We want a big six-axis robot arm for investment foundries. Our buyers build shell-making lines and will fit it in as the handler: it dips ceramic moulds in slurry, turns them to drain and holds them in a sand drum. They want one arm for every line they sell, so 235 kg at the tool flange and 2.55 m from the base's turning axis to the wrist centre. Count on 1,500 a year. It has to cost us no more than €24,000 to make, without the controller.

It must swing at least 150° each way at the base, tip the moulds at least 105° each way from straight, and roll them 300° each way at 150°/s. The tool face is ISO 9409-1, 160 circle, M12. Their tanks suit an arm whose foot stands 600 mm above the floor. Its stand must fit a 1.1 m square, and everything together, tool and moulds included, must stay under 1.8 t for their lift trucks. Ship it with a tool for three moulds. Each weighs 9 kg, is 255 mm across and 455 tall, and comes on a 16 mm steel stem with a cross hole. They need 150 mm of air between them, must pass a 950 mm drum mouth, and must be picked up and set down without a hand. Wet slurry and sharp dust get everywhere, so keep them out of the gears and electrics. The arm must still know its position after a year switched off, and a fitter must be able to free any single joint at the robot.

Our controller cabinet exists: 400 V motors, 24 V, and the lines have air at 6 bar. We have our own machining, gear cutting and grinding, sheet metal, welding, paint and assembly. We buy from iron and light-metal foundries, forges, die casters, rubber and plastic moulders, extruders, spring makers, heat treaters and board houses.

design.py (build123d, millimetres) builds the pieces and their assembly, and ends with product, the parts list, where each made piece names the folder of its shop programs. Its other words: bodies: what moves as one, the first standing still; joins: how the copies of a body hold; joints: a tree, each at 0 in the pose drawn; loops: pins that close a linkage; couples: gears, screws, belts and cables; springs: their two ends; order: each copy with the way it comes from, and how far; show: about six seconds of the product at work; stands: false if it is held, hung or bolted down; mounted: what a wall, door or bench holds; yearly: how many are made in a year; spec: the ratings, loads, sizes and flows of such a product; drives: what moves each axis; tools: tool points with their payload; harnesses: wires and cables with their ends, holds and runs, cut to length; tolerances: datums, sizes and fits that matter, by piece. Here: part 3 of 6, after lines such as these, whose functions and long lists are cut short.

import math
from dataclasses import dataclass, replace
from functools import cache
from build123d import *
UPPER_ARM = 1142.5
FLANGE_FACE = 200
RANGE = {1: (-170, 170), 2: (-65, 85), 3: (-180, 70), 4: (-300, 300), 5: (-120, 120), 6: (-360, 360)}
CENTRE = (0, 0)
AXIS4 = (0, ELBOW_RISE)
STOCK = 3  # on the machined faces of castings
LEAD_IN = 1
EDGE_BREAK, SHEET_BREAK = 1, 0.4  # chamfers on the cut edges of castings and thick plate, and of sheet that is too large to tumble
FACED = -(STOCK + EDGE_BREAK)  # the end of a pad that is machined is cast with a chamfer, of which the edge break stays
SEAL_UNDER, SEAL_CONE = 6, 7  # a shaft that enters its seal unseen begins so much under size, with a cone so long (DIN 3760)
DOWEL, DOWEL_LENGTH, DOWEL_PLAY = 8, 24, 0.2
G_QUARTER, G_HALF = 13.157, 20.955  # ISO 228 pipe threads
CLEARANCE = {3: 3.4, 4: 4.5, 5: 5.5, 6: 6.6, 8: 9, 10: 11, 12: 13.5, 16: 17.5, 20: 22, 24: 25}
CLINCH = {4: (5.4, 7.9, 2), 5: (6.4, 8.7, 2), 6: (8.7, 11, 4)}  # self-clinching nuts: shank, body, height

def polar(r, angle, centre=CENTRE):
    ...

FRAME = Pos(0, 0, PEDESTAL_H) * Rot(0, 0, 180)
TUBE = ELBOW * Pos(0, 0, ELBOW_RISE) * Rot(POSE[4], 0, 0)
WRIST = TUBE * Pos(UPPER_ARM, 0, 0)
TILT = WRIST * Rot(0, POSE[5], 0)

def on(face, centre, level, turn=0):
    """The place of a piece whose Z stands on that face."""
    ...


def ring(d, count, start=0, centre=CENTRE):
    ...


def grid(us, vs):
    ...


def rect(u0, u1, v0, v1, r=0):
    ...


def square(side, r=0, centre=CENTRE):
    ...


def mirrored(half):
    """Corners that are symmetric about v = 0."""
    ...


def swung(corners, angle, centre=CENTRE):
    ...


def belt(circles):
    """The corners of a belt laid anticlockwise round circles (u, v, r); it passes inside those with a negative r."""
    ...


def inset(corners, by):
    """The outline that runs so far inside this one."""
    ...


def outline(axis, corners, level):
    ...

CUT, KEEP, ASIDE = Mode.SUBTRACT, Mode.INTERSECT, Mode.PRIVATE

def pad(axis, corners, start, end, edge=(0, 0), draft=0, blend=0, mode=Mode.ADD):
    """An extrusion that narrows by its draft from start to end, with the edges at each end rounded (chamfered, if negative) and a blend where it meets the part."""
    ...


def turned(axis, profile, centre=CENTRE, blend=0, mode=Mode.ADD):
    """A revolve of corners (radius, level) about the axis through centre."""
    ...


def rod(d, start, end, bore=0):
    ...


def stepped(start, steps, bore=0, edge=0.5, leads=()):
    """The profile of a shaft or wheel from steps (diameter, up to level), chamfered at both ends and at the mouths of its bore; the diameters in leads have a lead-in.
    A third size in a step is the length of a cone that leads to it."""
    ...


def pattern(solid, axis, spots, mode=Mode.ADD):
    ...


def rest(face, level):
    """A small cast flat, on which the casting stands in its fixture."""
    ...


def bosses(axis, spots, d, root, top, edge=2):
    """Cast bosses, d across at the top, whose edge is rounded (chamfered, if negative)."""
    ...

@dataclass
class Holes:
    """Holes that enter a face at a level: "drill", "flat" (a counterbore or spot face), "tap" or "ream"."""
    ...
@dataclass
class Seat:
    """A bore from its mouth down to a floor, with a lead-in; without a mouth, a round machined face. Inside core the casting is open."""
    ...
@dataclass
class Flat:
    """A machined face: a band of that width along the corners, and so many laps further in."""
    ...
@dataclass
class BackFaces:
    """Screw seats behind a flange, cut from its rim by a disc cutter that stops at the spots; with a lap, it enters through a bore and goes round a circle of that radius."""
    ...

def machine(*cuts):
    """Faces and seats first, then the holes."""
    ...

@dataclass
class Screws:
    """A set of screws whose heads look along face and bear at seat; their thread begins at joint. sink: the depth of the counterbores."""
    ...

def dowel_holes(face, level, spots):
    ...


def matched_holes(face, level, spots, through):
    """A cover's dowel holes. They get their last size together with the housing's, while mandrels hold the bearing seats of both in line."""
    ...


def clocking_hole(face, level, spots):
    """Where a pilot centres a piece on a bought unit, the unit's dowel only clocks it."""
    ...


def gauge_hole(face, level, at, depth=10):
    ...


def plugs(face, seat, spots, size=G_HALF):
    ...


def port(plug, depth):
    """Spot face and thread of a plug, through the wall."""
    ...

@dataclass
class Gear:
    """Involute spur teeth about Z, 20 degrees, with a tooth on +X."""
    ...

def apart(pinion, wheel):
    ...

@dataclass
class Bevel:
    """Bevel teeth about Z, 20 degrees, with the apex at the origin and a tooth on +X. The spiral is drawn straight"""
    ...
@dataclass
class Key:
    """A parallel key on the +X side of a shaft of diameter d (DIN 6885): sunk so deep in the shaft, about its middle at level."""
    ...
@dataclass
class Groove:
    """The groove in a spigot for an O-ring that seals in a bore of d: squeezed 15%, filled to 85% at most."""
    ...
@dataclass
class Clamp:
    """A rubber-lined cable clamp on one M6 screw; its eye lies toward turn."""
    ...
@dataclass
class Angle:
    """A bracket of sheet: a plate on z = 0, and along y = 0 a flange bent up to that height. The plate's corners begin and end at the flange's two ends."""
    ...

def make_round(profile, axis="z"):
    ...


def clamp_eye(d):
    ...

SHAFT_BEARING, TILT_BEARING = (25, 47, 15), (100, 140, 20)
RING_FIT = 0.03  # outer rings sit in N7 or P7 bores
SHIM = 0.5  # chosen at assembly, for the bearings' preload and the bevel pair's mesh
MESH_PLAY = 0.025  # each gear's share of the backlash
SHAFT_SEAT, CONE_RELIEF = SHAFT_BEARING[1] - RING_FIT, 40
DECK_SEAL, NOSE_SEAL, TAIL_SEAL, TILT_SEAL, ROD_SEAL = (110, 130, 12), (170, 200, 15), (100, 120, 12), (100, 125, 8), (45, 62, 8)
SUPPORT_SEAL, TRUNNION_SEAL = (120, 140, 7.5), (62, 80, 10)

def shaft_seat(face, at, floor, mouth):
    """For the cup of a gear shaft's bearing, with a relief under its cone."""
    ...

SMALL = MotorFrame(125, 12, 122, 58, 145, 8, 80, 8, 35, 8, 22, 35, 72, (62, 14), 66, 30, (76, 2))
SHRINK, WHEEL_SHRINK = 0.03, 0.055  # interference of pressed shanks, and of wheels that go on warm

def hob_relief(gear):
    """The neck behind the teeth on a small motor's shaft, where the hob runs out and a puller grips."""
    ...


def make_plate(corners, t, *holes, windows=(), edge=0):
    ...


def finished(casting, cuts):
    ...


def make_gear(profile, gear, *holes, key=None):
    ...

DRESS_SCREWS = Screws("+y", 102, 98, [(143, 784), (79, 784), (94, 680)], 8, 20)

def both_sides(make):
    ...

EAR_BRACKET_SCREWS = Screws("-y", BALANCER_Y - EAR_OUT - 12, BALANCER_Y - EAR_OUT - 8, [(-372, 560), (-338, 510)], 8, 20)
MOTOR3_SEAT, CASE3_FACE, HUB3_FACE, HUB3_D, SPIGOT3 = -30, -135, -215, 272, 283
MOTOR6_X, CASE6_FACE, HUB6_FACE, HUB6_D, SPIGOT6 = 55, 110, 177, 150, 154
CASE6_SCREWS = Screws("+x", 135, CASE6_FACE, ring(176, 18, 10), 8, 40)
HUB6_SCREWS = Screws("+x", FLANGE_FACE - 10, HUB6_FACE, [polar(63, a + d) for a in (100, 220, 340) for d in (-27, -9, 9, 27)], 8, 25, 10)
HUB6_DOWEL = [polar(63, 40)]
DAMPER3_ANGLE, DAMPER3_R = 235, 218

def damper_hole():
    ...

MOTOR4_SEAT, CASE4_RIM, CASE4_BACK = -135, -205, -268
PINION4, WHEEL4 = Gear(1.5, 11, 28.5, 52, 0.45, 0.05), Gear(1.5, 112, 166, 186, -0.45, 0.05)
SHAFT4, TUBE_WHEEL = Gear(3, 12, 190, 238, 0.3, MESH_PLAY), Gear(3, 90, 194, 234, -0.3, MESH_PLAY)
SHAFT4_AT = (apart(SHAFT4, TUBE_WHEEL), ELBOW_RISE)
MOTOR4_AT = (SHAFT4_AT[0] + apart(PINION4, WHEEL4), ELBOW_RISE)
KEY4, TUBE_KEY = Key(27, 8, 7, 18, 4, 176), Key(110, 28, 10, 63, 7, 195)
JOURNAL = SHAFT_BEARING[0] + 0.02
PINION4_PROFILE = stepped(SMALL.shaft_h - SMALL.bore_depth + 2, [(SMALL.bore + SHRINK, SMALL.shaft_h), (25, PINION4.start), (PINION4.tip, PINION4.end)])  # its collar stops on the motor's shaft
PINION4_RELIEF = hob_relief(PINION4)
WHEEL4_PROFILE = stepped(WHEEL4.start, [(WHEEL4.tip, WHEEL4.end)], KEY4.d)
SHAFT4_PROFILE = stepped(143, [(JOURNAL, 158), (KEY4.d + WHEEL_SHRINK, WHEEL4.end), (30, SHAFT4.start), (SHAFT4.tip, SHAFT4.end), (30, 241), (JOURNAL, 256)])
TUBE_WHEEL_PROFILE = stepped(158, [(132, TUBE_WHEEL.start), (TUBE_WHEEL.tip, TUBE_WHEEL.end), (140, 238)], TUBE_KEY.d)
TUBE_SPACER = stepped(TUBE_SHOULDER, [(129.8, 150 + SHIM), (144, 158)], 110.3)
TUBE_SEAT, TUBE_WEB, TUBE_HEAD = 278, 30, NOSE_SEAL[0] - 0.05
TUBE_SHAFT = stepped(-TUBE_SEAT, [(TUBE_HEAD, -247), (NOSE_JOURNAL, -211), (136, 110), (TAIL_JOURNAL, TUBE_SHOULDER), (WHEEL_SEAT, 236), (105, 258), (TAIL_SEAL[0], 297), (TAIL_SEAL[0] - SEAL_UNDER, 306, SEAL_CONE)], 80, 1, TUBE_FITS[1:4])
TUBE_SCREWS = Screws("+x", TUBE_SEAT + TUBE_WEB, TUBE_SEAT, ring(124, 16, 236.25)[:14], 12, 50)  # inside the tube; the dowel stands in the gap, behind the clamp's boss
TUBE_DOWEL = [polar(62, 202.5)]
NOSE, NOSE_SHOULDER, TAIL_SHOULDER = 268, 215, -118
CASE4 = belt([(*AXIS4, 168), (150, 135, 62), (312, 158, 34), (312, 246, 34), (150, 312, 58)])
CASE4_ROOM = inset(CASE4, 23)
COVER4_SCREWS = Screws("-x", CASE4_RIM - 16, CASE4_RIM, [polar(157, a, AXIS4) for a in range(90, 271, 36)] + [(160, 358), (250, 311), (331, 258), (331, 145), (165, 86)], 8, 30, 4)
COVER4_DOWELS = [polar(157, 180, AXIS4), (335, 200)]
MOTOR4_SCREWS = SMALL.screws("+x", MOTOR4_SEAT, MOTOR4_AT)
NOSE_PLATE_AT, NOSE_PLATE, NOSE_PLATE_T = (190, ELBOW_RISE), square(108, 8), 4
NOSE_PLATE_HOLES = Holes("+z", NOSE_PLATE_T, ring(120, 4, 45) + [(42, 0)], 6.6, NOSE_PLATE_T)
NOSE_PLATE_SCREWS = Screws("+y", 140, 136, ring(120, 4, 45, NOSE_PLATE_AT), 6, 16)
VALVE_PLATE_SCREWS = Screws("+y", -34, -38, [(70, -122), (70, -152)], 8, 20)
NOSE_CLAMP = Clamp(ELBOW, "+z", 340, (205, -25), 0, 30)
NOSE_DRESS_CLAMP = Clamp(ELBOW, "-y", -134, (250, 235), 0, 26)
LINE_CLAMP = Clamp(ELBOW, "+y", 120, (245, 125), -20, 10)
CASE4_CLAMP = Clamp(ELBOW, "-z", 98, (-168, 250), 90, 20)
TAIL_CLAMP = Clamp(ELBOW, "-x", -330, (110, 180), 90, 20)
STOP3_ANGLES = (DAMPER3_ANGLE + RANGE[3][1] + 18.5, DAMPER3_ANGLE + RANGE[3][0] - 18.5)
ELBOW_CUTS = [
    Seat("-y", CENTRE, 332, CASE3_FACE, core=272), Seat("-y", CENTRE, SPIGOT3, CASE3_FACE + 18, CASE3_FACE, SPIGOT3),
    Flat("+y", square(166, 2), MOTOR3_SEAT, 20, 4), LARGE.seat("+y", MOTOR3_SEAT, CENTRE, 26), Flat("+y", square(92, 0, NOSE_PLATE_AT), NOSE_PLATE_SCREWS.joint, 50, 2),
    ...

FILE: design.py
def elbow_casting():
    with BuildPart() as elbow:
        turned("x", [(0, -150), (124, -150), (120, -112, 20), (104, -98, 10), (104, 98, 10), (126, 128, 30), (128, NOSE + STOCK, 6), (0, NOSE + STOCK)], AXIS4)
        pad("x", CASE4, CASE4_RIM - STOCK, MOTOR4_SEAT - 2, edge=(FACED, 12), draft=1.5, blend=8)
        pad("x", [(-122, 130, 20), (-122, 270, 60), (-60, 332, 30), (60, 332, 30), (116, 270, 60), (116, 130, 20)], -145, 180, edge=(0, 16))  # back
        turned("y", [(0, -165), (180, -165, 4), (178, -72, 20), (140, -42, 14), (0, -40)])
        pad("y", [(60, -60, 20), (160, -70, 30), (200, 50, 60), (262, 105, 14), (262, 190, 14), (-150, 190, 14), (-165, 40, 20)], -112, -44, edge=(12, 12))  # web
        pad("y", square(182, 11), -50, MOTOR3_SEAT + STOCK, edge=(0, FACED))
        pad("x", square(126, 11, MOTOR4_AT), -145, MOTOR4_SEAT + STOCK, edge=(0, FACED))
        pad("y", square(116, 12, NOSE_PLATE_AT), 90, NOSE_PLATE_SCREWS.joint + STOCK, edge=(0, FACED), draft=3)
        for y in (-38, 38):  # pads for extra load
            pad("z", rect(72, 173, y - 21, y + 21, 10), 300, 365, edge=(0, 5), draft=3)
        for angle, side in zip(STOP3_ANGLES, (1, -1)):
            pad("y", swung(rect(170, 236, *sorted((0, side * 34)), 6), angle), -100, -198, edge=(5, 4))
        pad("y", swung(rect(168, 214, -14, 14, 8), DAMPER3_ANGLE), -162, -138, edge=(3, 3))  # guides the gauge
        bosses("y", VALVE_PLATE_SCREWS.spots, 24, -80, VALVE_PLATE_SCREWS.joint + STOCK)
        bosses("z", [NOSE_CLAMP.at], 26, 310, NOSE_CLAMP.level + STOCK, FACED)
        bosses("y", [NOSE_DRESS_CLAMP.at], 26, -110, NOSE_DRESS_CLAMP.level - STOCK, FACED)
        bosses("y", [LINE_CLAMP.at], 22, 84, LINE_CLAMP.level)
        bosses("z", [CASE4_CLAMP.at], 26, 124, CASE4_CLAMP.level - STOCK, FACED)
        for face, level in (("+y", 345), ("+z", 367), ("-z", -178)):
            rest(face, level)
        # oil rooms
        turned("x", [(0, -160), (87, -160), (87, TAIL_SHOULDER - STOCK), (84, TAIL_SHOULDER - STOCK), (84, -105), (90, -95, 6), (90, 104, 10), (110, 134, 20), (110, 190, 8), (89, 198), (89, NOSE_SHOULDER + STOCK), (92, NOSE_SHOULDER + STOCK), (92, 280), (0, 280)], AXIS4, mode=CUT)
        pad("x", [(-106, 168, 14), (-106, 264, 44), (-54, 314, 20), (54, 314, 20), (102, 264, 44), (102, 150, 14)], -92, 96, edge=(10, 10), mode=CUT)
        pad("x", CASE4_ROOM, CASE4_RIM - 5, -153, edge=(0, 5), mode=CUT)
        bosses("x", [SHAFT4_AT], 72, -150, -158)
        bosses("x", [SHAFT4_AT], 52, -145, -126)
        bosses("x", MOTOR4_SCREWS.spots, 18, -150, -159)  # keep the threads out of the oil
        turned("x", rod(SMALL.pilot - 2 * STOCK, -160, -120), MOTOR4_AT, mode=CUT)
        turned("y", [(0, -200), (168, -200), (167, CASE3_FACE - STOCK), (138.5, CASE3_FACE - STOCK), (138.5, -119), (144, -119), (144, -76, 6), (60, -68, 10), (56, -54), (44.5, -54), (44.5, -20), (0, -20)], mode=CUT)
    return elbow.part


def make_elbow_housing():
    return finished(elbow_casting(), ELBOW_CUTS)


COVER4_FLANGE, COVER4_PLUG = 18, plugs("-x", CASE4_BACK + 1, [(170, 300)])
COVER4_CUTS = [
    Flat("+x", inset(CASE4, 11), CASE4_RIM), *shaft_seat("+x", SHAFT4_AT, -256 - SHIM, -241), Seat("+x", AXIS4, TAIL_SEAL[1], -302, -286, 104),
    matched_holes("+x", CASE4_RIM, COVER4_DOWELS, COVER4_FLANGE), *COVER4_SCREWS.through, *port(COVER4_PLUG, 18), *TAIL_CLAMP.cuts]


def gear_case_cover_casting():
    with BuildPart() as cover:
        pad("x", inset(CASE4, 4), CASE4_RIM, CASE4_BACK, edge=(0, 18), draft=6)
        turned("x", [(0, -260), (130, -260), (118, -296, 24), (74, -322, 16), (0, -322)], AXIS4, blend=6)
        pattern(turned("x", [(0, CASE4_RIM - 10), (9, CASE4_RIM - 10), (12, -280), (0, -280)], mode=ASIDE), "x", COVER4_SCREWS.spots + COVER4_DOWELS, CUT)
        pad("x", CASE4, CASE4_RIM + STOCK, CASE4_RIM - COVER4_FLANGE, edge=(FACED, 2), draft=2)
        bosses("x", [TAIL_CLAMP.at], 26, -262, TAIL_CLAMP.level - STOCK, FACED)
        pad("x", inset(CASE4, 25), CASE4_RIM + 5, -254, edge=(0, 10), draft=2, mode=CUT)
        turned("x", [(0, -250), (114, -250), (106, -286, 16), (57, -286), (56, -299), (53, -299), (52, -310), (38, -310, 4), (38, -320, 5), (60, -324), (0, -324)], AXIS4, mode=CUT)
        bosses("x", [SHAFT4_AT], 76, -260, -241)
    return cover.part


def make_gear_case_cover():
    return finished(gear_case_cover_casting(), COVER4_CUTS)


def make_nose_plate():
    return make_plate(NOSE_PLATE, NOSE_PLATE_T, NOSE_PLATE_HOLES)


def make_axis_4_pinion():
    with BuildPart() as pinion:
        add(make_gear(PINION4_PROFILE, PINION4))
        turned("z", PINION4_RELIEF, mode=CUT)
    return pinion.part


def make_axis_4_wheel():
    return make_gear(WHEEL4_PROFILE, WHEEL4, key=KEY4)


def make_axis_4_pinion_shaft():
    return make_gear(SHAFT4_PROFILE, SHAFT4, key=KEY4)


def make_tube_wheel():
    return make_gear(TUBE_WHEEL_PROFILE, TUBE_WHEEL, key=TUBE_KEY)


def make_tube_spacer():
    return make_round(TUBE_SPACER)


TUBE_SHAFT_HOLES = [Holes("-z", -TUBE_SEAT, [(y, -z) for y, z in cut.spots], cut.d, cut.depth, cut.kind) for cut in (TUBE_SCREWS.tapped, dowel_holes("+x", TUBE_SEAT, TUBE_DOWEL))]


def make_tube_shaft():
    with BuildPart() as shaft:
        turned("z", TUBE_SHAFT)
        TUBE_KEY.seat()
        machine(*TUBE_SHAFT_HOLES)
    return shaft.part


def make_locknut(d, neck, outside, width, slot, deep):
    with BuildPart() as nut:
        turned("z", stepped(0, [(neck, width / 6), (outside, width)], d))
        for angle in range(0, 360, 90):
            pad("z", swung(rect(outside / 2 - deep, outside, -slot / 2, slot / 2), angle), -1, width + 1, mode=CUT)
    return nut.part


# ---------------------------------------------------------------- arm tube: origin on axis 4, over axis 3
TUBE_START, TUBE_END, TUBE_R, TUBE_FLANGE_R, WRIST_PILOT = 272, 690, 90, 116, 176
TUBE_SPIGOT_R = WRIST_PILOT / 2 - 0.08
COLLAR_R, COLLAR_END, WEB_BORE = 102, 297, 96
WRIST_REAR = TUBE_END - UPPER_ARM
WRIST_ANGLES = [side * a + half for half in (0, 180) for side in (1, -1) for a in (40, 56, 72)]
WRIST_SPOTS = [polar(102, a) for a in WRIST_ANGLES]
WRIST_SCREWS = Screws("-x", TUBE_END - 20, TUBE_END, WRIST_SPOTS, 12, 40)
WRIST_DOWEL = [(0, 102)]
CHANNEL_TOP, CHANNEL_CREST, TUBE_COVER_T = 108, 128, 8
TUBE_COVER = [(308, -38, 34), (634, -38, 10), (634, 38, 10), (308, 38, 34)]
TUBE_COVER_SCREWS = Screws("+y", CHANNEL_TOP + 3, CHANNEL_TOP, [(327, 0)] + grid((507, 612), (-27, 27)), 6, 12, 5)
TUBE_CLAMP = Clamp(TUBE, "+y", 12, (365, -17), 90, 14)
TUBE_CUTS = [
    Flat("+y", rect(325, 612, -14, 14, 2), CHANNEL_TOP, 63), TUBE_COVER_SCREWS.tapped, BackFaces("+x", WRIST_SCREWS.seat, [polar(126, a) for a in WRIST_ANGLES], 68, 8),
    Holes("+x", TUBE_END, WRIST_SPOTS, CLEARANCE[12], 21), dowel_holes("+x", TUBE_END, WRIST_DOWEL), TUBE_CLAMP.screw.tapped,
    BackFaces("-x", TUBE_SCREWS.seat, [CENTRE], 80, 8, 35), Holes("-x", TUBE_SEAT, TUBE_SCREWS.spots, CLEARANCE[12], TUBE_WEB + 1), dowel_holes("-x", TUBE_SEAT, TUBE_DOWEL),
    gauge_hole("+z", COLLAR_R, (TUBE_START + 14, 0))]


def tube_outside(stock):
    return [(COLLAR_R + stock - EDGE_BREAK, TUBE_START - stock), (COLLAR_R + stock, TUBE_START - stock + EDGE_BREAK), *([(COLLAR_R + stock, COLLAR_END), (COLLAR_R, COLLAR_END)] if stock else []),
            (COLLAR_R, 330, 100), (TUBE_R, 400, 200), (TUBE_R, TUBE_END - 22, 2), (TUBE_FLANGE_R, TUBE_END - 22, 2), (TUBE_FLANGE_R, TUBE_END - EDGE_BREAK),
            (TUBE_FLANGE_R - EDGE_BREAK - stock, TUBE_END + stock), (TUBE_SPIGOT_R + stock, TUBE_END + stock), (TUBE_SPIGOT_R + stock, TUBE_END + 5 + stock)]


def tube_casting(stock=STOCK):
    with BuildPart() as tube:
        turned("x", [(0, TUBE_START - stock), *tube_outside(stock), (0, TUBE_END + 5 + stock)])
        pad("y", [(303, -43, 38), (660, -43, 10), (660, 43, 10), (303, 43, 38)], 60, CHANNEL_TOP + STOCK, edge=(0, FACED), draft=3)  # cable channel
        pad("x", [(60, -46), (CHANNEL_CREST, -40, 14), (CHANNEL_CREST, 40, 14), (60, 46)], TUBE_END + stock, 645, edge=(0, 5))
        recess, web = NOSE_SEAL[0] / 2 - stock, TUBE_SCREWS.seat + STOCK
        turned("x", [(0, 240), (recess + LEAD_IN, 240), (recess + LEAD_IN, TUBE_START), (recess, TUBE_START + LEAD_IN), (recess, TUBE_SEAT - stock), (WEB_BORE / 2, TUBE_SEAT - stock),
                     (WEB_BORE / 2, web), (78, web, 2), (78, 700), (0, 700)], mode=CUT)
        pad("y", mirrored([(346, 31, 14), (490, 31, 6), (499, 17, 6), (625, 17, 8)]), 50, 120, mode=CUT)
        pad("x", rect(50, 104, -16, 16, 8), 610, 700, mode=CUT)
        pad("x", rect(50, 117, -19, 19, 8), 652, 700, mode=CUT)
        bosses("y", [TUBE_CLAMP.at], 26, -84, TUBE_CLAMP.level)
    return tube.part


def make_arm_tube():
    return finished(tube_casting(0), TUBE_CUTS)


TUBE_COVER_HOLES = [Holes("+z", TUBE_COVER_T, TUBE_COVER_SCREWS.spots, 12, 5, "flat"), Holes("+z", 3, TUBE_COVER_SCREWS.spots, 6.6, 4)]


def make_tube_cover():
    return make_plate(TUBE_COVER, TUBE_COVER_T, *TUBE_COVER_HOLES, edge=SHEET_BREAK)


# ---------------------------------------------------------------- wrist: origin where axes 4, 5 and 6 meet
# Gears and shafts of axis 5 have their Z toward the right, from the middle plane
TILT_HALF, CHEEK_IN, CABLE_RIM, GEAR_RIM, MOTOR5_SEAT, BEARING5 = 88, 100, 132, -178, -385, 99
TILT_WHEEL, SHAFT5 = Gear(4, 48, 122, 164, -0.3, MESH_PLAY), Gear(4, 16, 119, 166, 0.3, MESH_PLAY)
WHEEL5, CROSS_PINION = Gear(2.5, 84, 167, 191, -0.3, MESH_PLAY), Gear(2.5, 18, 165, 192, 0.3, MESH_PLAY)
BEVEL_WHEEL, BEVEL_PINION = Bevel(3, 45, 8, -0.4), Bevel(3, 8, 45, 0.4)
TILT_JOURNAL, COVER_BEARING, COVER5_BACK = TILT_BEARING[0] + 0.015, 193, -216
SHAFT5_END = COVER_BEARING + SHAFT_BEARING[2]
SHAFT5_AT = (-apart(SHAFT5, TILT_WHEEL), 0)
CROSS_AT = (SHAFT5_AT[0] - apart(CROSS_PINION, WHEEL5), 0)
# The bevel pinion's own bearing takes its thrust both ways, 3.1 kN at peak. A nut clamps the inner ring; the motor's pilot nips the outer ring, through a sleeve, on a shim that sets the mesh.
# The motor drives through a toothed coupling that slides, so that no thrust reaches its shaft.
PINION_BEARING, PINION_SHOULDER = (30, 62, 23.8), 78  # right behind the bevel pinion's teeth, so far from its apex
PINION_BACK, PINION_FLOOR, PINION_SEAT = PINION_SHOULDER + PINION_BEARING[2], CROSS_AT[0] - PINION_SHOULDER + SHIM, PINION_BEARING[1] - RING_FIT / 2
MOTOR5_FACE, MOTOR5_REACH = MOTOR5_SEAT + SHIM, CROSS_AT[0] - MOTOR5_SEAT
PINION_THREAD = {"d": 30, "pitch": 1.5, "from": [0, 0, PINION_BACK + 9], "to": [0, 0, PINION_BACK - 1]}
PINION_SLEEVE = stepped(PINION_BACK, [(PINION_BEARING[1] - 0.1, MOTOR5_REACH - SMALL.pilot_h)], 54)
COUPLING = Gear(1, 18, 28.5, 48, 0, 0.12)  # its side play lets it float between the seats of motor and pinion
COUPLING_ROOM = Gear(COUPLING.module, COUPLING.teeth, MOTOR5_REACH - COUPLING.end - 2, MOTOR5_REACH - COUPLING.start, 0.15, 0.109)
COUPLING_PROFILE = stepped(SMALL.shaft_h - SMALL.bore_depth + 2, [(SMALL.bore + SHRINK, SMALL.shaft_h), (25, COUPLING.start), (COUPLING.tip, COUPLING.end)])
COUPLING_RELIEF = hob_relief(COUPLING)
KEY5, BEVEL_KEY = Key(50, 14, 9, 22, 5.5, 179), Key(30, 8, 7, 28, 4, 27)
WHEEL5_SEAT = KEY5.d + 0.08  # the shrink fit alone holds 1.5 times the peak torque
TILT_FLOOR, TILT_PILOT, SUPPORT_BORE, SUPPORT_END = TILT_HALF - 3, TILT_BEARING[0] - SEAL_UNDER, 58, 133
TILT_SPIGOT = (TILT_PILOT - 0.02, TILT_HALF - LEAD_IN)
# A diamond-coated washer grips with a friction of 0.4 at least: under eleven screws of 40 kN the joint holds 6,700 N m, over twice the peak torque.
FRICTION_T, TILT_CIRCLE = 0.2, ring(76, 12)
TILT_DOWEL = TILT_CIRCLE[:1]
TILT_WHEEL_SCREWS = Screws("-y", -149, FRICTION_T - TILT_FLOOR, TILT_CIRCLE[1:], 10, 80, 15)
SUPPORT_SCREWS = Screws("+y", 120, TILT_FLOOR, ring(80, 6), 8, 50, SUPPORT_END - 120)
TILT_WHEEL_PROFILE = stepped(TILT_FLOOR, [TILT_SPIGOT, (TILT_JOURNAL, 119, SEAL_CONE), (112, TILT_WHEEL.start), (TILT_WHEEL.tip, TILT_WHEEL.end)])
TILT_WHEEL_HOLES = [*Screws("+z", -TILT_WHEEL_SCREWS.seat, TILT_FLOOR, TILT_WHEEL_SCREWS.spots, 10, 80, TILT_WHEEL_SCREWS.sink).through, dowel_holes("-z", TILT_FLOOR, TILT_DOWEL)]
SUPPORT_SHAFT = stepped(TILT_FLOOR, [TILT_SPIGOT, (TILT_JOURNAL, 119 + SHIM, SEAL_CONE), (SUPPORT_SEAL[0], 125.5), (SUPPORT_SEAL[0] - SEAL_UNDER, SUPPORT_END, SEAL_CONE - 1)], SUPPORT_BORE, 1)
SHAFT5_PROFILE = stepped(101, [(JOURNAL, 116), (31, SHAFT5.start), (SHAFT5.tip, SHAFT5.end), (55, WHEEL5.start), (WHEEL5_SEAT, WHEEL5.end + 0.5), (31, COVER_BEARING), (JOURNAL, SHAFT5_END)])
WHEEL5_PROFILE = stepped(WHEEL5.start, [(WHEEL5.tip, WHEEL5.end)], KEY5.d)
CROSS_SHAFT = stepped(-107, [(JOURNAL, -92), (29, 10), (BEVEL_KEY.d + SHRINK, 45), (36, CROSS_PINION.start), (CROSS_PINION.tip, CROSS_PINION.end), (31, COVER_BEARING), (JOURNAL, SHAFT5_END)])
LID_FACE, LID_BORE, LID_SEAT_R = 112, 146, SHAFT_SEAT / 2
LID_SPIGOT, LID_RING = LID_BORE - 0.03, Groove(LID_BORE, 102, 3)
BEVEL_LID_SCREWS = Screws("+y", LID_FACE + 3, LID_FACE, ring(166, 6, 30, CROSS_AT), 6, 16, 6)
BEVEL_LID = stepped(92, [(LID_SPIGOT, LID_FACE), (184, LID_FACE + 9)], edge=1)[:-1] + [(0, 110), (CONE_RELIEF / 2, 110), (CONE_RELIEF / 2, 107 + SHIM), (LID_SEAT_R, 107 + SHIM), (LID_SEAT_R, 93), (LID_SEAT_R + 1, 92)]
BEVEL_LID_HOLES = Screws("+z", LID_FACE + 3, LID_FACE, ring(166, 6, 30), 6, 16, 6).through
CABLE_CHEEK = mirrored([(168, 0, 45), (50, 112, 160), (-200, 124, 400), (-345, 118, 60), (-412, 56, 40), (-450, 50, 10)])
# From the bearing's ring to the bevel lid's well the cable cheek is as thick as that ring, so that it holds the tilt bearings square and preloaded under a side load
CABLE_FLOOR, CHEEK_WEB, LID_WELL = 114, mirrored([(0, 110), (-200, 120), (CROSS_AT[0], 118)]), 196
CABLE_COVER_SCREWS = Screws("+y", CABLE_RIM + 8, CABLE_RIM, [(130, 0)] + grid([-124], (-105, 105)) + grid([-385], (-46, 46)), 6, 20, 40)
GEAR_CHEEK = belt([(0, 0, 121), (*SHAFT5_AT, 130), (-285, 0, 78), (SHAFT5_AT[0], -0.01, 130)])
GEAR_ROOM = inset(GEAR_CHEEK, 18)
COVER5_SCREWS = Screws("-y", GEAR_RIM - 10, GEAR_RIM, mirrored([polar(112, 0), polar(112, 45), polar(112, 88), polar(121, 92, SHAFT5_AT), (-230, 92), polar(69, 135, (-285, 0))]), 6, 25, 4)
COVER5_DOWELS = [(-55, 116), (-354, 0)]
GAUGE5 = (98, -30)
MOTOR5_SCREWS = SMALL.screws("-x", MOTOR5_SEAT, CENTRE)
MOTOR6_SCREWS = SMALL.screws("-x", MOTOR6_X, CENTRE)
DAMPER5_SEAT, DAMPER5_T = -90, 20
# Each horn of the damper is hollowed to the round of the tilt housing, which meets it just past the range. The fork's throat leaves the tool room while it gives
STOP5_ANGLE, DAMPER5_HOLLOW, THROAT = RANGE[5][1] + 1, 194, (-160, 30)
DAMPER5 = mirrored([*swung([(92, 52, 6), (135, 52, 6)], STOP5_ANGLE), (-148, 58, 20), (-156, 0, 100)])
DAMPER5_SCREWS = Screws("+y", DAMPER5_SEAT + 8, DAMPER5_SEAT, grid([-130], (-36, 36)), 6, 16)
WRIST_CLAMP = Clamp(WRIST, "+y", 128, (-364, -17), 90, 14)
TILT_CLAMP = Clamp(TILT, "+y", SUPPORT_END, polar(40, 30), 40, 14)  # motor 6's leads follow axis 5 in a loop of corrugated conduit round it, from here to the wrist's clamp
# The tool's line is held where its spare turns end, and on a post that takes the place of one screw of the cable cover.
NECK_CLAMP = Clamp(WRIST, "-z", -128, (-335, 10), 0, 10)
POST_H, POST_AT = 50, CABLE_COVER_SCREWS.spots[1]
POST_THREAD = Holes("+z", POST_H, [CENTRE], CABLE_COVER_SCREWS.d, 12, "tap")
POST_CLAMP = Clamp(WRIST, "+y", CABLE_COVER_SCREWS.seat + POST_H, POST_AT, 90, 12)
SUPPORT_HOLES = [*replace(SUPPORT_SCREWS, face="+z").through, replace(TILT_CLAMP.screw, face="+z", spots=[(x, -z) for x, z in TILT_CLAMP.screw.spots]).tapped]
BEARING5_MOUTH = {1: 129, -1: -119}  # on the cable side the seat takes a seal too
WRIST_CUTS = [
    Seat("-x", CENTRE, 290, WRIST_REAR, core=160), Seat("-x", CENTRE, WRIST_PILOT, WRIST_REAR + 8, WRIST_REAR, WRIST_PILOT), Seat("-x", CENTRE, 169, MOTOR5_FACE, core=70),
    Seat("-x", CENTRE, SMALL.pilot, -372, MOTOR5_FACE, 54), Seat("-x", CENTRE, PINION_SEAT, PINION_FLOOR, -372, 52), gauge_hole("+y", 114, GAUGE5, 15),
    Flat("+y", inset(CABLE_CHEEK, 9), CABLE_RIM, 63), Seat("+y", CROSS_AT, 188, LID_FACE, core=136), Seat("+y", CROSS_AT, LID_BORE, 80, LID_FACE, LID_BORE),
    *both_sides(lambda face, s: [Seat(face, CENTRE, TILT_BEARING[1] - RING_FIT, s * BEARING5, BEARING5_MOUTH[s], 118), Seat(face, CENTRE, TILT_SEAL[1], s * 89, s * BEARING5, TILT_SEAL[1], lead_in=False)]),
    Flat("-y", inset(GEAR_CHEEK, 9), GEAR_RIM), *shaft_seat("-y", SHAFT5_AT, -101, -116),
    Screws("-x", WRIST_REAR - 20, WRIST_REAR, WRIST_SPOTS, 12, 40).tapped, dowel_holes("-x", WRIST_REAR, WRIST_DOWEL), MOTOR5_SCREWS.tapped,
    CABLE_COVER_SCREWS.tapped, BEVEL_LID_SCREWS.tapped, COVER5_SCREWS.tapped, dowel_holes("-y", GEAR_RIM, COVER5_DOWELS),
    Holes("-y", -116, DAMPER5_SCREWS.spots, 6, 28, "tap"), *WRIST_CLAMP.cuts, NECK_CLAMP.screw.tapped]
# x, right side, left side, half height, corner radius
WRIST_NECK = [(-440, -116, 116, 116, 112), (-410, -117, 116, 116, 106), (-370, -126, 116, 118, 88), (-320, -138, 116, 122, 66), (-260, -142, 116, 125, 52), (-200, -142, 116, 126, 48), (-150, -142, 116, 126, 48)]


def wrist_casting():
    with BuildPart() as wrist:
        loft([outline("x", rect(right, left, -high, high, r), x) for x, right, left, high, r in WRIST_NECK])
        turned("x", [(0, WRIST_REAR - STOCK), (119 + FACED, WRIST_REAR - STOCK), (119, WRIST_REAR + EDGE_BREAK), (119, -428, 6), (104, -418), (0, -418)])
        pad("y", CABLE_CHEEK, CABLE_RIM + STOCK, 60, edge=(FACED, 9))
        pad("y", GEAR_CHEEK, GEAR_RIM - STOCK, -60, edge=(FACED, 9))
        pad("y", mirrored([(250, 200), (-300, 200), (*THROAT, 50)]), -CHEEK_IN, CHEEK_IN, mode=CUT)  # the fork's gap
        for s in (1, -1):
            turned("y", [(0, s * 105), (84, s * 105), (78, s * 91, 3), (0, s * 91)])
        pad("y", mirrored([(-84, 40, 10), (-120, 88, 10), (-185, 50)]), -105, DAMPER5_SEAT)
        bosses("z", [NECK_CLAMP.at], 22, -112, NECK_CLAMP.level)
        rest("+x", 145)
        # cable room and oil rooms
        pad("y", inset(CABLE_CHEEK, 9), 140, CABLE_FLOOR, mode=CUT)
        pad("y", CHEEK_WEB, CABLE_FLOOR, BEARING5_MOUTH[1])
        turned("y", [(0, CABLE_FLOOR), (LID_WELL / 2, CABLE_FLOOR, 3), (LID_WELL / 2 + 1, CABLE_RIM), (0, CABLE_RIM)], CROSS_AT, mode=CUT)
        pad("y", GEAR_ROOM, GEAR_RIM - 10, -116, edge=(0, 2), mode=CUT)
        for s in (1, -1):
            turned("y", [(0, s * 110), (82, s * 110), (80, BEARING5_MOUTH[s], 2), (0, BEARING5_MOUTH[s])])
            turned("y", rod(TILT_BEARING[1] - 2 * STOCK, s * (BEARING5 + STOCK), s * 130), mode=CUT)  # the bearing's seat is cored
        turned("y", rod(TILT_SEAL[1] - 2 * STOCK, -130, 130), mode=CUT)
        pad("y", mirrored([(-365, 62, 20), (-310, 98, 40), (-242, 102, 24), (THROAT[0] - 16, THROAT[1] - 6, 30)]), -84, 86, edge=(19, 12), mode=CUT)
        turned("y", [(0, -125), (36, -125), (36, 0), (LID_BORE / 2 - STOCK, 0), (LID_BORE / 2 - STOCK, 125), (0, 125)], CROSS_AT, mode=CUT)
        turned("x", [(0, -368), (50, -368), (42, -328, 3), (0, -328)])  # carries the pinion's bearing
        turned("x", [(0, -460), (85, -460), (85, -446), (89, -446), (89, MOTOR5_FACE - STOCK, 3), (37, MOTOR5_FACE - STOCK), (37, -375), (28, -375), (28, PINION_FLOOR - STOCK), (26, PINION_FLOOR - STOCK), (26, -320), (0, -320)], mode=CUT)
        pad("x", rect(60, 150, -21, 21, 8), -460, -394, mode=CUT)
        bosses("x", MOTOR5_SCREWS.spots, 18, -372, -358)  # keep the threads out of the oil
        bosses("y", CABLE_COVER_SCREWS.spots, 22, 108, CABLE_RIM + STOCK)
        bosses("y", [WRIST_CLAMP.at], 22, 108, WRIST_CLAMP.level + STOCK)
    return wrist.part


def make_wrist_fork():
    return finished(wrist_casting(), WRIST_CUTS)


CABLE_COVER_CUTS = [Flat("-y", inset(CABLE_CHEEK, 9), CABLE_RIM, 63), *CABLE_COVER_SCREWS.through]
# height over the rim, nose, half height, shoulder, tail
CABLE_COVER_ROWS = [(-STOCK, 0, 0, 0, 0), (10, 3, 2, 2, 1), (24, 16, 11, 10, 8), (38, 44, 30, 26, 30), (48, 76, 54, 44, 64)]


def cable_cover_body(wall):
    """Sections through the dome: the cheek's outline, drawn in at nose, sides, shoulders and tail."""
    sections = []
    for high, nose, side, shoulder, tail in CABLE_COVER_ROWS:
        pulls = [(-nose, 0), (-nose / 2, side), (0, side), (shoulder, side), (tail * 0.9, side / 4), (tail, side / 4)]
        half = [(x + dx, z and z - dz, r * (1 - side / 150)) for (x, z, r), (dx, dz) in zip(CABLE_CHEEK, pulls)]
        sections.append(outline("y", inset(mirrored(half), wall), CABLE_RIM + high - wall * max(high, 10) / 48))
    roof = [(200, 100), (200, 190), (-105, 190), (-185, 169, 40), (-480, 167), (-480, 100)]  # the rear half lies lower
    return (loft(sections, mode=ASIDE) & pad("z", inset(roof, wall), -140, 140, mode=ASIDE)).solid()


def cable_cover_casting():
    with BuildPart() as room:
        add(cable_cover_body(6))
        pattern(turned("y", [(0, 120), (10, 120), (13, 190), (0, 190)], mode=ASIDE), "y", CABLE_COVER_SCREWS.spots, CUT)
    with BuildPart() as cover:
        add(cable_cover_body(0))
        pad("y", inset(CABLE_CHEEK, -2), CABLE_RIM - STOCK - 0.5, 200, edge=(FACED - 3, 0), mode=KEEP)  # the rim's chamfer
        add(room.part, mode=CUT)
    return cover.part


def make_wrist_cable_cover():
    return finished(cable_cover_casting(), CABLE_COVER_CUTS)


COVER5_FLANGE, COVER5_PLUG = 12, plugs("-y", COVER5_BACK + 2, [(-200, -50)])
COVER5_CUTS = [
    Flat("+y", inset(GEAR_CHEEK, 9), GEAR_RIM), *[cut for at in (SHAFT5_AT, CROSS_AT) for cut in shaft_seat("+y", at, -SHAFT5_END - SHIM, -COVER_BEARING - 1)],
    matched_holes("+y", GEAR_RIM, COVER5_DOWELS, COVER5_FLANGE), *COVER5_SCREWS.through, *port(COVER5_PLUG, 17)]


def wrist_gear_cover_casting():
    with BuildPart() as cover:
        pad("y", inset(GEAR_CHEEK, 2), GEAR_RIM, COVER5_BACK, edge=(0, 16), draft=4)
        pattern(turned("y", [(0, GEAR_RIM - 8), (7, GEAR_RIM - 8), (9, COVER5_BACK - 7), (0, COVER5_BACK - 7)], mode=ASIDE), "y", COVER5_SCREWS.spots + COVER5_DOWELS, CUT)
        pad("y", GEAR_CHEEK, GEAR_RIM + STOCK, GEAR_RIM - COVER5_FLANGE, edge=(FACED, 1.5), draft=2)
        pad("y", inset(GEAR_CHEEK, 19), GEAR_RIM + 5, COVER5_BACK + 14, edge=(0, 6), draft=2, mode=CUT)
        bosses("y", [SHAFT5_AT, CROSS_AT], 76, COVER5_BACK + 10, -COVER_BEARING - 1)
    return cover.part


def make_wrist_gear_cover():
    return finished(wrist_gear_cover_casting(), COVER5_CUTS)


MOTOR_SHIM = square(SMALL.flange, 12)
MOTOR_SHIM_HOLES = [Holes("+z", SHIM, MOTOR5_SCREWS.spots, CLEARANCE[SMALL.screw], SHIM), Holes("+z", SHIM, [CENTRE], SMALL.pilot + 0.5, SHIM)]


def make_motor_shim():  # one of a set, chosen so that the motor's pilot nips the pinion's bearing by 0.05
    return make_plate(MOTOR_SHIM, SHIM, *MOTOR_SHIM_HOLES)


def make_tilt_wheel():
    return make_gear(TILT_WHEEL_PROFILE, TILT_WHEEL, *TILT_WHEEL_HOLES)


def make_friction_washer():
    return finished(make_round(rod(TILT_PILOT - 1, 0, FRICTION_T, SUPPORT_BORE)), [Holes("+z", FRICTION_T, TILT_CIRCLE, CLEARANCE[TILT_WHEEL_SCREWS.d], 1)])


def make_axis_5_pinion_shaft():
    return make_gear(SHAFT5_PROFILE, SHAFT5, key=KEY5)


def make_axis_5_wheel():
    return make_gear(WHEEL5_PROFILE, WHEEL5, key=KEY5)


def make_cross_shaft():
    return make_gear(CROSS_SHAFT, CROSS_PINION, key=BEVEL_KEY)


def make_bevel_wheel():
    with BuildPart() as wheel:
        turned("z", [(15, 10), (30, 10), (34, 16), (43.5, 16), *BEVEL_WHEEL.tips, BEVEL_WHEEL.heel(-16), (28, 32), (25, 45), (15, 45)])
        BEVEL_WHEEL.cut()
        BEVEL_KEY.way(5, 50)
    return wheel.part


def make_bevel_pinion():
    (toe, heel), end = BEVEL_PINION.tips, PINION_THREAD["from"][2]
    room = make_gear(rod(COUPLING_ROOM.tip, COUPLING_ROOM.start, end), COUPLING_ROOM)
    with BuildPart() as pinion:
        turned("z", [(0, toe[1]), toe, heel, BEVEL_PINION.heel(-2.5), (0, heel[1])])
        BEVEL_PINION.cut()
        turned("z", stepped(heel[1], [(20, PINION_SHOULDER - 8), (36, PINION_SHOULDER), (PINION_BEARING[0] + 0.015, PINION_THREAD["to"][2]), (PINION_THREAD["d"], end)]))
        add(room, mode=CUT)
    return pinion.part


def make_pinion_sleeve():
    return make_round(PINION_SLEEVE)


def make_pinion_coupling():
    with BuildPart() as coupling:
        add(make_gear(COUPLING_PROFILE, COUPLING))
        turned("z", COUPLING_RELIEF, mode=CUT)
    return coupling.part


def make_bevel_lid():
    with BuildPart() as lid:
        turned("z", BEVEL_LID)
        LID_RING.cut("z")
        machine(*BEVEL_LID_HOLES)
    return lid.part


def make_support_shaft():
    return finished(make_round(SUPPORT_SHAFT), SUPPORT_HOLES)


def make_wrist_damper():
    with BuildPart() as damper:
        pad("z", DAMPER5, 0, DAMPER5_T, edge=(0, 3), draft=2)
        pattern(damper_hole(), "z", DAMPER5_SCREWS.spots, CUT)
        hollow = turned("x", rod(DAMPER5_HOLLOW, 0, FLANGE_FACE), (0, -DAMPER5_SEAT), mode=ASIDE)
        add([hollow.moved(Rot(0, 0, s * STOP5_ANGLE)) for s in (1, -1)], mode=CUT)
    return damper.part

TILT_PLUG = plugs("+z", 92, [(76, 0)], G_QUARTER)
# At zero of axis 6 the notch of this plate points at a mark on the flange's rim.
ZERO_ANGLE, ZERO_SEAT, ZERO_T = 25, 98, 2
ZERO_PLACE = Rot(ZERO_ANGLE - 90, 0, 0)
ZERO_PLATE = mirrored([(168, 0), (173, 3), (173, 8, 1), (160, 11, 10), (79, 11, 3)])
ZERO_SCREWS = Screws("+z", ZERO_SEAT + ZERO_T, ZERO_SEAT, grid([86], (-5, 5)), 3, 8)
ZERO_HOLES = Holes("+z", ZERO_T, ZERO_SCREWS.spots, CLEARANCE[3], ZERO_T)
# The stay keeps the ring of the tool's swivel from turning, so that the tool's line doesn't cross axis 6. Its end lies free in the ring's fork.
STAY_ANGLE, STAY_SEAT, STAY_T, STAY_HALF = -55, 118, 4, 15
STAY_PLACE = Rot(STAY_ANGLE - 90, 0, 0)
STAY = TILT * STAY_PLACE
STAY_BAR = rect(73, 364, -STAY_HALF, STAY_HALF, 4)
STAY_SCREWS = Screws("+z", STAY_SEAT + STAY_T, STAY_SEAT, grid((81, 97), [0]), 6, 16)
STAY_CLAMP = Clamp(STAY, "+z", STAY_SCREWS.seat, (275, -6), -90, POST_CLAMP.d)
STAY_HOLES = [Holes("+z", STAY_T, STAY_SCREWS.spots, CLEARANCE[6], STAY_T), Holes("+z", STAY_T, [STAY_CLAMP.at], CLINCH[6][0], STAY_T)]
TILT_CUTS = [
    Seat("+x", CENTRE, 200, CASE6_FACE, core=140), Seat("+x", CENTRE, SPIGOT6, 80, CASE6_FACE, SPIGOT6), Seat("+x", CENTRE, SMALL.pilot, MOTOR6_X - 4, 78, SMALL.pilot),
    Flat("-x", square(110, 2), MOTOR6_X, 20, 3), SMALL.seat("-x", MOTOR6_X, CENTRE, 2), Holes("+y", 94, [GAUGE5], 12, 5, "flat"), gauge_hole("+y", 89, GAUGE5, 6),
    *both_sides(lambda face, s: [Seat(face, CENTRE, 166, s * TILT_HALF, core=50), Seat(face, CENTRE, TILT_PILOT, (SUPPORT_SCREWS if s > 0 else TILT_WHEEL_SCREWS).joint, s * TILT_HALF, 50)]),
    CASE6_SCREWS.tapped, MOTOR6_SCREWS.tapped, replace(TILT_WHEEL_SCREWS.tapped, depth=23), dowel_holes("-y", TILT_WHEEL_SCREWS.joint, TILT_DOWEL), SUPPORT_SCREWS.tapped, *port(TILT_PLUG, 22)]


def tilt_casting():
    with BuildPart() as tilt:
        turned("x", [(0, -20), (92, -20, 10), (97, 60, 100), (96, CASE6_FACE + STOCK), (0, CASE6_FACE + STOCK)])
        for s in (1, -1):
            pad("z", [(-70, s * 86), (82, s * 86, 6), (92, s * 102), (-70, s * 102)], -70, 70, mode=CUT)
            pad("y", belt([(0, 0, 60), (50, -50, 14), (50, 50, 14)]), s * 60, s * 84, edge=(0, 5))
            turned("y", [(0, s * 80), (58, s * 80), (57, s * (TILT_HALF + STOCK)), (0, s * (TILT_HALF + STOCK))])
        add(pad("z", rect(76, 108, -13, 13, 4), 90, ZERO_SEAT, draft=5, mode=ASIDE).moved(ZERO_PLACE))
        add(pad("z", rect(71, 107, -STAY_HALF, STAY_HALF, 6), 90, STAY_SEAT, draft=3, mode=ASIDE).moved(STAY_PLACE))
        pad("x", square(131, 13), -70, MOTOR6_X - STOCK, mode=CUT)
        pad("z", mirrored([(28, 52, 40), (-70, 64)]), -110, 110, mode=CUT)
        turned("y", rod(56, -100, 100), mode=CUT)
        turned("x", [(0, 40), (37, 40), (37, 78), (74, 78, 1.5), (74, 120), (0, 120)], mode=CUT)
    return tilt.part


def make_tilt_housing():
    with BuildPart() as tilt:
        add(tilt_casting())
        machine(*TILT_CUTS)
        add([hole.moved(place) for place, fixing in ((ZERO_PLACE, ZERO_SCREWS), (STAY_PLACE, STAY_SCREWS)) for hole in fixing.tapped.tools()], mode=CUT)
    return tilt.part


def make_zero_plate():
    return make_plate(ZERO_PLATE, ZERO_T, ZERO_HOLES)


def make_swivel_stay():
    return make_plate(STAY_BAR, STAY_T, *STAY_HOLES)


# ---------------------------------------------------------------- tool flange (ISO 9409-1-160-11-M12) and tool, along X from the wrist centre
TOOL_FLANGE = [(75, 158), (76, 157), (85, 157), (86, 158), (86, 174), (99, 177), (100, 178), (100, FLANGE_FACE - 1), (99, FLANGE_FACE), (51, FLANGE_FACE), (50, FLANGE_FACE - 1), (50, FLANGE_FACE - 8), (0, FLANGE_FACE - 8), (0, HUB6_FACE), (75, HUB6_FACE)]
FLANGE_PIN = [(0, 80)]
FLANGE_RING, FLANGE_RING_ROOM = (13, 1.5), 1.2  # the flange's screws stand inside the hub's O-ring, so each has one of its own against the oil
FLANGE_HOLES = [*HUB6_SCREWS.through, Holes("+x", FLANGE_FACE, ring(160, 12, 90)[1:], 12, 15, "tap"), Holes("+x", FLANGE_FACE, FLANGE_PIN, 12, 15, "ream"), clocking_hole("-x", HUB6_FACE, HUB6_DOWEL),
                Holes("-x", HUB6_FACE, HUB6_SCREWS.spots, FLANGE_RING[0] + 2 * FLANGE_RING[1], FLANGE_RING_ROOM, "flat")]
RIM_HOLES = [(Rot(angle - 90, 0, 0), Holes("+z", 100, [(x, 0)], d, 4)) for angle, x, d in ((ZERO_ANGLE, 182, 3), (55, 184, 4), (80, 184, 4), (75, 192, 8))]  # the first is the zero mark
ADAPTER_END, SENSOR_END, NECK_END, GRIPPER_END, HANGER_X, HANGER_T = 240, 316, 388, 458, 555, 10
ADAPTER_SCREWS = Screws("+x", FLANGE_FACE + 23, FLANGE_FACE, ring(160, 6), 12, 35, ADAPTER_END - FLANGE_FACE - 23)
SENSOR_SCREWS = Screws("+x", ADAPTER_END + 8, ADAPTER_END, ring(210, 6), 8, 25)
NECK_SCREWS = Screws("+x", SENSOR_END + 10, SENSOR_END, ring(150, 6, STAY_ANGLE + 33), 8, 25)
GRIPPER_SCREWS = Screws("+x", GRIPPER_END - 20, NECK_END, grid((-28, 28), (-42, 42)), 8, 65, 20)
ADAPTER_BORE, NECK_BORE, PILOT_H, PILOT_PLAY, TOOL_DOWEL = 80, 70, 4, 0.05, [(0, 47)]  # each part of the tool has a pilot and a dowel
ADAPTER = stepped(FLANGE_FACE - 6, [(99.96, FLANGE_FACE), (196, FLANGE_FACE + 8), (230, ADAPTER_END)], ADAPTER_BORE, 1)
ADAPTER_DOWEL = [(0, 60)]
ADAPTER_HOLES = [*ADAPTER_SCREWS.through, SENSOR_SCREWS.tapped, clocking_hole("+x", ADAPTER_END, ADAPTER_DOWEL), Holes("-x", FLANGE_FACE, FLANGE_PIN, 12 + DOWEL_PLAY, 16)]
NECK_D, SWIVEL_WAIST, SWIVEL_START, SWIVEL_END = 122, 96, 337, 366
SWIVEL_HUB = stepped(SENSOR_END, [(172, SENSOR_END + 10), (NECK_D, SWIVEL_START - 0.05), (SWIVEL_WAIST, SWIVEL_END + 0.05), (NECK_D, NECK_END)], NECK_BORE, 1)
SWIVEL_PORT = (STAY_CLAMP.at[1] - clamp_eye(STAY_CLAMP.d)[0], STAY_CLAMP.level + clamp_eye(STAY_CLAMP.d)[1])
NECK_HOLES = [*NECK_SCREWS.through, GRIPPER_SCREWS.tapped, clocking_hole("+x", NECK_END, TOOL_DOWEL), clocking_hole("-x", SENSOR_END, TOOL_DOWEL)]
JAW_FACE, GRIP_X, GRIP_HALF, JAW_STROKE = GRIPPER_END + 10, 518, 30, 15
GRIPPER_HALF, JAW_INNER = 62, 8  # along the jaws' way; each jaw's guide is to bear 120 N m and 2.8 kN
JAW_GUIDE, JAW_LUG = mirrored([(GRIPPER_END + 1, 27), (GRIPPER_END - 8, 27), (GRIPPER_END - 8, 32), (GRIPPER_END - 18, 32)]), (10, 20)
JAW_DOWELS = grid([46], (-22, 22))
FINGER, FINGER_HALF = rect(JAW_FACE, GRIP_X + 20, GRIP_HALF, GRIPPER_HALF), 52
FINGER_SCREWS = [Screws("+x", JAW_FACE + 41, JAW_FACE, grid([s * 48], (-9, 9)), 8, 50, 29) for s in (1, -1)]
# On each side of the hanger's knob a round and a diamond locating pin (DIN 6321, g6) enter hardened bushes (DIN 179, F7) in a finger, and hold it at any tilt.
# The diamond's lands bear along the tool, and leave 0.1 each way for the pitch. The fingers' dowels have play in the jaws, and the fingers are tightened while closed on a knob
GRIP_PINS, GRIP_BUSH, PIN_HEAD, PIN_SHANK, PIN_LAND = grid([GRIP_X], (-32, 32)), (16, 26, 16), 13, (8, 12), 3.5
FINGER_HOLES = [*[Seat("-y", at, GRIP_BUSH[1], GRIP_HALF + GRIP_BUSH[2], GRIP_HALF) for at in GRIP_PINS], *FINGER_SCREWS[0].through, dowel_holes("-x", JAW_FACE, JAW_DOWELS)]
HANGER_KNOB, KNOB_HALF = rect(GRIP_X - 20, HANGER_X, -GRIP_HALF, GRIP_HALF), 45
KNOB_SCREWS = Screws("+x", HANGER_X + HANGER_T, HANGER_X, grid([0], (-16, 16)), 12, 25)
KNOB_HOLES = [Holes("+y", GRIP_HALF, GRIP_PINS, PIN_SHANK[0], 2 * GRIP_HALF + 1, "ream"), KNOB_SCREWS.tapped]
HANGER_ANGLES, HANGER_R = (75, 195, 315), 277
HANGER = belt([c for a in HANGER_ANGLES for c in ((*polar(HANGER_R, a), 32), (*polar(150, a + 60), -90))])
HANGER_TIPS = [polar(HANGER_R, a) for a in HANGER_ANGLES]
HANGER_HOLES = Holes("+z", HANGER_T, KNOB_SCREWS.spots + HANGER_TIPS, 13.5, HANGER_T)
SOCKET_LENGTH, STEM_HOLE = 72, 14
HANGER_SCREWS = Screws("-x", HANGER_X, HANGER_X + HANGER_T, HANGER_TIPS, 12, 30)
HANGER_SOCKET = stepped(0, [(38, SOCKET_LENGTH)], edge=2)
STEM_SCREW = Screws("+x", 17, 17, [(0, SOCKET_LENGTH - STEM_HOLE)], 8, 20, 2)
SOCKET_HOLES = [Holes("-z", 0, [CENTRE], 12, 23, "tap"), Holes("+z", SOCKET_LENGTH, [CENTRE], 16, 30), Holes("+x", STEM_SCREW.seat, STEM_SCREW.spots, 8, 13, "tap")]


def make_tool_flange():
    with BuildPart() as flange:
        turned("x", TOOL_FLANGE)
        machine(*FLANGE_HOLES)
        add([hole.tools()[0].moved(place) for place, hole in RIM_HOLES], mode=CUT)
    return flange.part


def make_tool_adapter():
    return finished(make_round(ADAPTER, "x"), ADAPTER_HOLES)


def make_collision_sensor():
    with BuildPart() as sensor:
        turned("x", stepped(ADAPTER_END, [(190, SENSOR_END - 10), (194, SENSOR_END)], 60, 3))
        turned("x", stepped(ADAPTER_END - PILOT_H, [(ADAPTER_BORE - PILOT_PLAY, SENSOR_END - 10), (NECK_BORE - PILOT_PLAY, SENSOR_END + PILOT_H)], 56))
        for at in SENSOR_SCREWS.spots:
            turned("x", rod(24, ADAPTER_END, SENSOR_SCREWS.seat), (at[0] * 0.97, at[1] * 0.97))
        machine(*SENSOR_SCREWS.through, NECK_SCREWS.tapped, dowel_holes("-x", ADAPTER_END, ADAPTER_DOWEL), dowel_holes("+x", SENSOR_END, TOOL_DOWEL))
    return sensor.part


def make_swivel_hub():
    return finished(make_round(SWIVEL_HUB, "x"), NECK_HOLES)


def make_swivel_ring():
    """Its arm has the inlet, and a fork for the stay."""
    with BuildPart() as swivel:
        pad("x", [(-19, 40), (19, 40), (22, 126, 2), (STAY_HALF + 0.1, 126), (STAY_HALF + 0.1, STAY_SEAT), (-STAY_HALF - 0.1, STAY_SEAT), (-STAY_HALF - 0.1, 140, 2), (-31, 140, 4), (-31, 112, 10)], SWIVEL_START, SWIVEL_END)
        turned("x", rod(NECK_D, SWIVEL_START, SWIVEL_END))
        turned("x", rod(SWIVEL_WAIST + 0.05, SWIVEL_START, SWIVEL_END), mode=CUT)
    return swivel.part


def make_gripper():
    with BuildPart() as gripper:
        pad("x", rect(-GRIPPER_HALF, GRIPPER_HALF, -54, 54, 4), NECK_END, GRIPPER_END)
        turned("x", stepped(NECK_END - PILOT_H, [(NECK_BORE - PILOT_PLAY, NECK_END + 1)]))
        pad("y", inset(JAW_GUIDE, -0.02), -GRIPPER_HALF - 1, GRIPPER_HALF + 1, mode=CUT)
        for s in (1, -1):  # where the piston's wedge takes each jaw
            pad("x", rect(*sorted((s * (JAW_LUG[0] - 0.5), s * (JAW_LUG[1] + JAW_STROKE))), -11, 11), GRIPPER_END - 29, GRIPPER_END, mode=CUT)
        machine(*GRIPPER_SCREWS.through, dowel_holes("-x", NECK_END, TOOL_DOWEL))
    return gripper.part


def make_gripper_jaw():
    with BuildPart() as jaw:
        pad("y", JAW_GUIDE, JAW_INNER, GRIPPER_HALF)
        pad("x", rect(JAW_INNER, GRIPPER_HALF, -30, 30, 2), GRIPPER_END + 1, JAW_FACE)
        pad("x", rect(*JAW_LUG, -10, 10), GRIPPER_END - 28, GRIPPER_END)
        machine(FINGER_SCREWS[0].tapped, clocking_hole("+x", JAW_FACE, JAW_DOWELS))
    return jaw.part


def make_gripper_finger():
    with BuildPart() as finger:
        pad("z", FINGER, -FINGER_HALF, FINGER_HALF)
        machine(*FINGER_HOLES)
    return finger.part


def make_hanger_knob():
    with BuildPart() as knob:
        pad("z", HANGER_KNOB, -KNOB_HALF, KNOB_HALF)
        machine(*KNOB_HOLES)
    return knob.part


def make_grip_pin(diamond=False):
    d = GRIP_BUSH[0] - 0.01
    with BuildPart() as pin:
        turned("z", stepped(-PIN_SHANK[1], [(PIN_SHANK[0] + 0.015, 0), (d, PIN_HEAD - 5), (d - 2, PIN_HEAD, 4)]))
        if diamond:
            pad("z", mirrored([(d / 2, PIN_LAND / 2), (0, 0.4 * d), (-d / 2, PIN_LAND / 2)]), -PIN_SHANK[1], PIN_HEAD, mode=KEEP)
    return pin.part


def make_hanger_plate():
    return make_plate(HANGER, HANGER_T, HANGER_HOLES, edge=SHEET_BREAK)


def make_hanger_socket():
    return finished(make_round(HANGER_SOCKET), STEM_SCREW.sunk + SOCKET_HOLES)


def make_shell_mould():
    """The work: a turbine wheel's wax pattern with its pouring cup, in ceramic, on a steel stem."""
    with BuildPart() as mould:
        turned("z", [(0, -26), (7.9, -26), (7.9, 0), (11, 0), (11, 85), (0, 85)])
        turned("x", rod(8.5, -9, 9), (0, -STEM_HOLE), mode=CUT)  # it hangs on the socket's screw
        turned("z", [(0, 80), (12, 80), (24, 98), (90, 100, 8), (90, 122, 8), (66, 122, 6), (50, 250, 300), (49, 340, 15), (80, 360, 10), (78, 415, 20), (36, 437, 5), (35, 455, 5), (0, 455)])
        blade = loft([outline("z", swung(rect(45, tip, -8, 8, 7), twist), z) for z, tip, twist in ((347, 108, 0), (373, 126, 3), (400, 116, 13), (427, 92, 32))], mode=ASIDE).solid()
        add([blade.moved(Rot(0, 0, 360 * k / 13)) for k in range(13)])
    return mould.part


# ---------------------------------------------------------------- brackets of the harness and the tool's lines
DRESS_TOP = 850
DRESS_BRACKET = Angle(4, [(20, -14), (20, -42, 6), (-160, -48, 8), (-104, -190, 8), (-78, -190, 8), (-45, -125, 10), (60, -92, 10), (135, -86, 6), (135, -14)], 70,
                      [Holes("+z", 4, [(-x, z - DRESS_TOP) for x, z in DRESS_SCREWS.spots + grid([20], (751, 772))], 9, 4), Holes("+z", 4, [(45, -62)], CLINCH[6][0], 4, "flat"), Holes("+y", 0, [(50, 52), (105, 52)], 7, 4)])
DRESS_BRACKET_PLACE = FRAME * on("+y", (0, DRESS_TOP), DRESS_SCREWS.joint, 180)
DRESS_CLAMP = Clamp(FRAME, "-y", DRESS_SCREWS.joint, (-45, DRESS_TOP - 62), 35, 26)
EAR_TOP, EAR_SHELF, EAR_FACE = 1055, 945, EAR_BRACKET_SCREWS.seat
EAR_SHELF_SCREWS = Screws("-y", EAR_FACE - 4, EAR_FACE, grid((-548, -515), [EAR_SHELF - 25]), 6, 14)
EAR_CLAMP = Clamp(FRAME, "+z", EAR_SHELF, (-555, EAR_FACE - 36), 5, 26)  # low enough for the arm to lean over it
HOSE_HOLE = Holes("+z", 4, [(-540, EAR_SHELF + 15 - EAR_TOP)], 46, 4, "flat")
EAR_BRACKET = Angle(4, [(-620, -14), (-620, -40, 8), (-400, -515, 10), (-345, -575, 10), (-305, -540, 10), (-510, -60, 20), (-510, -14)], 70,
                    [Holes("+z", 4, [(x, z - EAR_TOP) for x, z in EAR_BRACKET_SCREWS.spots], 9, 4), Holes("+z", 4, [(x, z - EAR_TOP) for x, z in EAR_SHELF_SCREWS.spots], CLINCH[6][0], 4, "flat"),
                     HOSE_HOLE], SHEET_BREAK, HOSE_HOLE)
EAR_BRACKET_PLACE = FRAME * on("-y", (0, EAR_TOP), EAR_BRACKET_SCREWS.joint)
CLAMP_SHELF = Angle(4, [(-568, -14), (-568, -36, 6), (-502, -36, 6), (-502, -14)], 50,
                    [Holes("+z", 4, [(x, z - EAR_SHELF) for x, z in EAR_SHELF_SCREWS.spots], 7, 4), Holes("+y", 0, [(EAR_CLAMP.at[0], EAR_FACE - EAR_CLAMP.at[1])], CLINCH[6][0], 4, "flat")])
CLAMP_SHELF_PLACE = FRAME * on("-y", (0, EAR_SHELF), EAR_FACE)
HARNESS_SHELF = 410
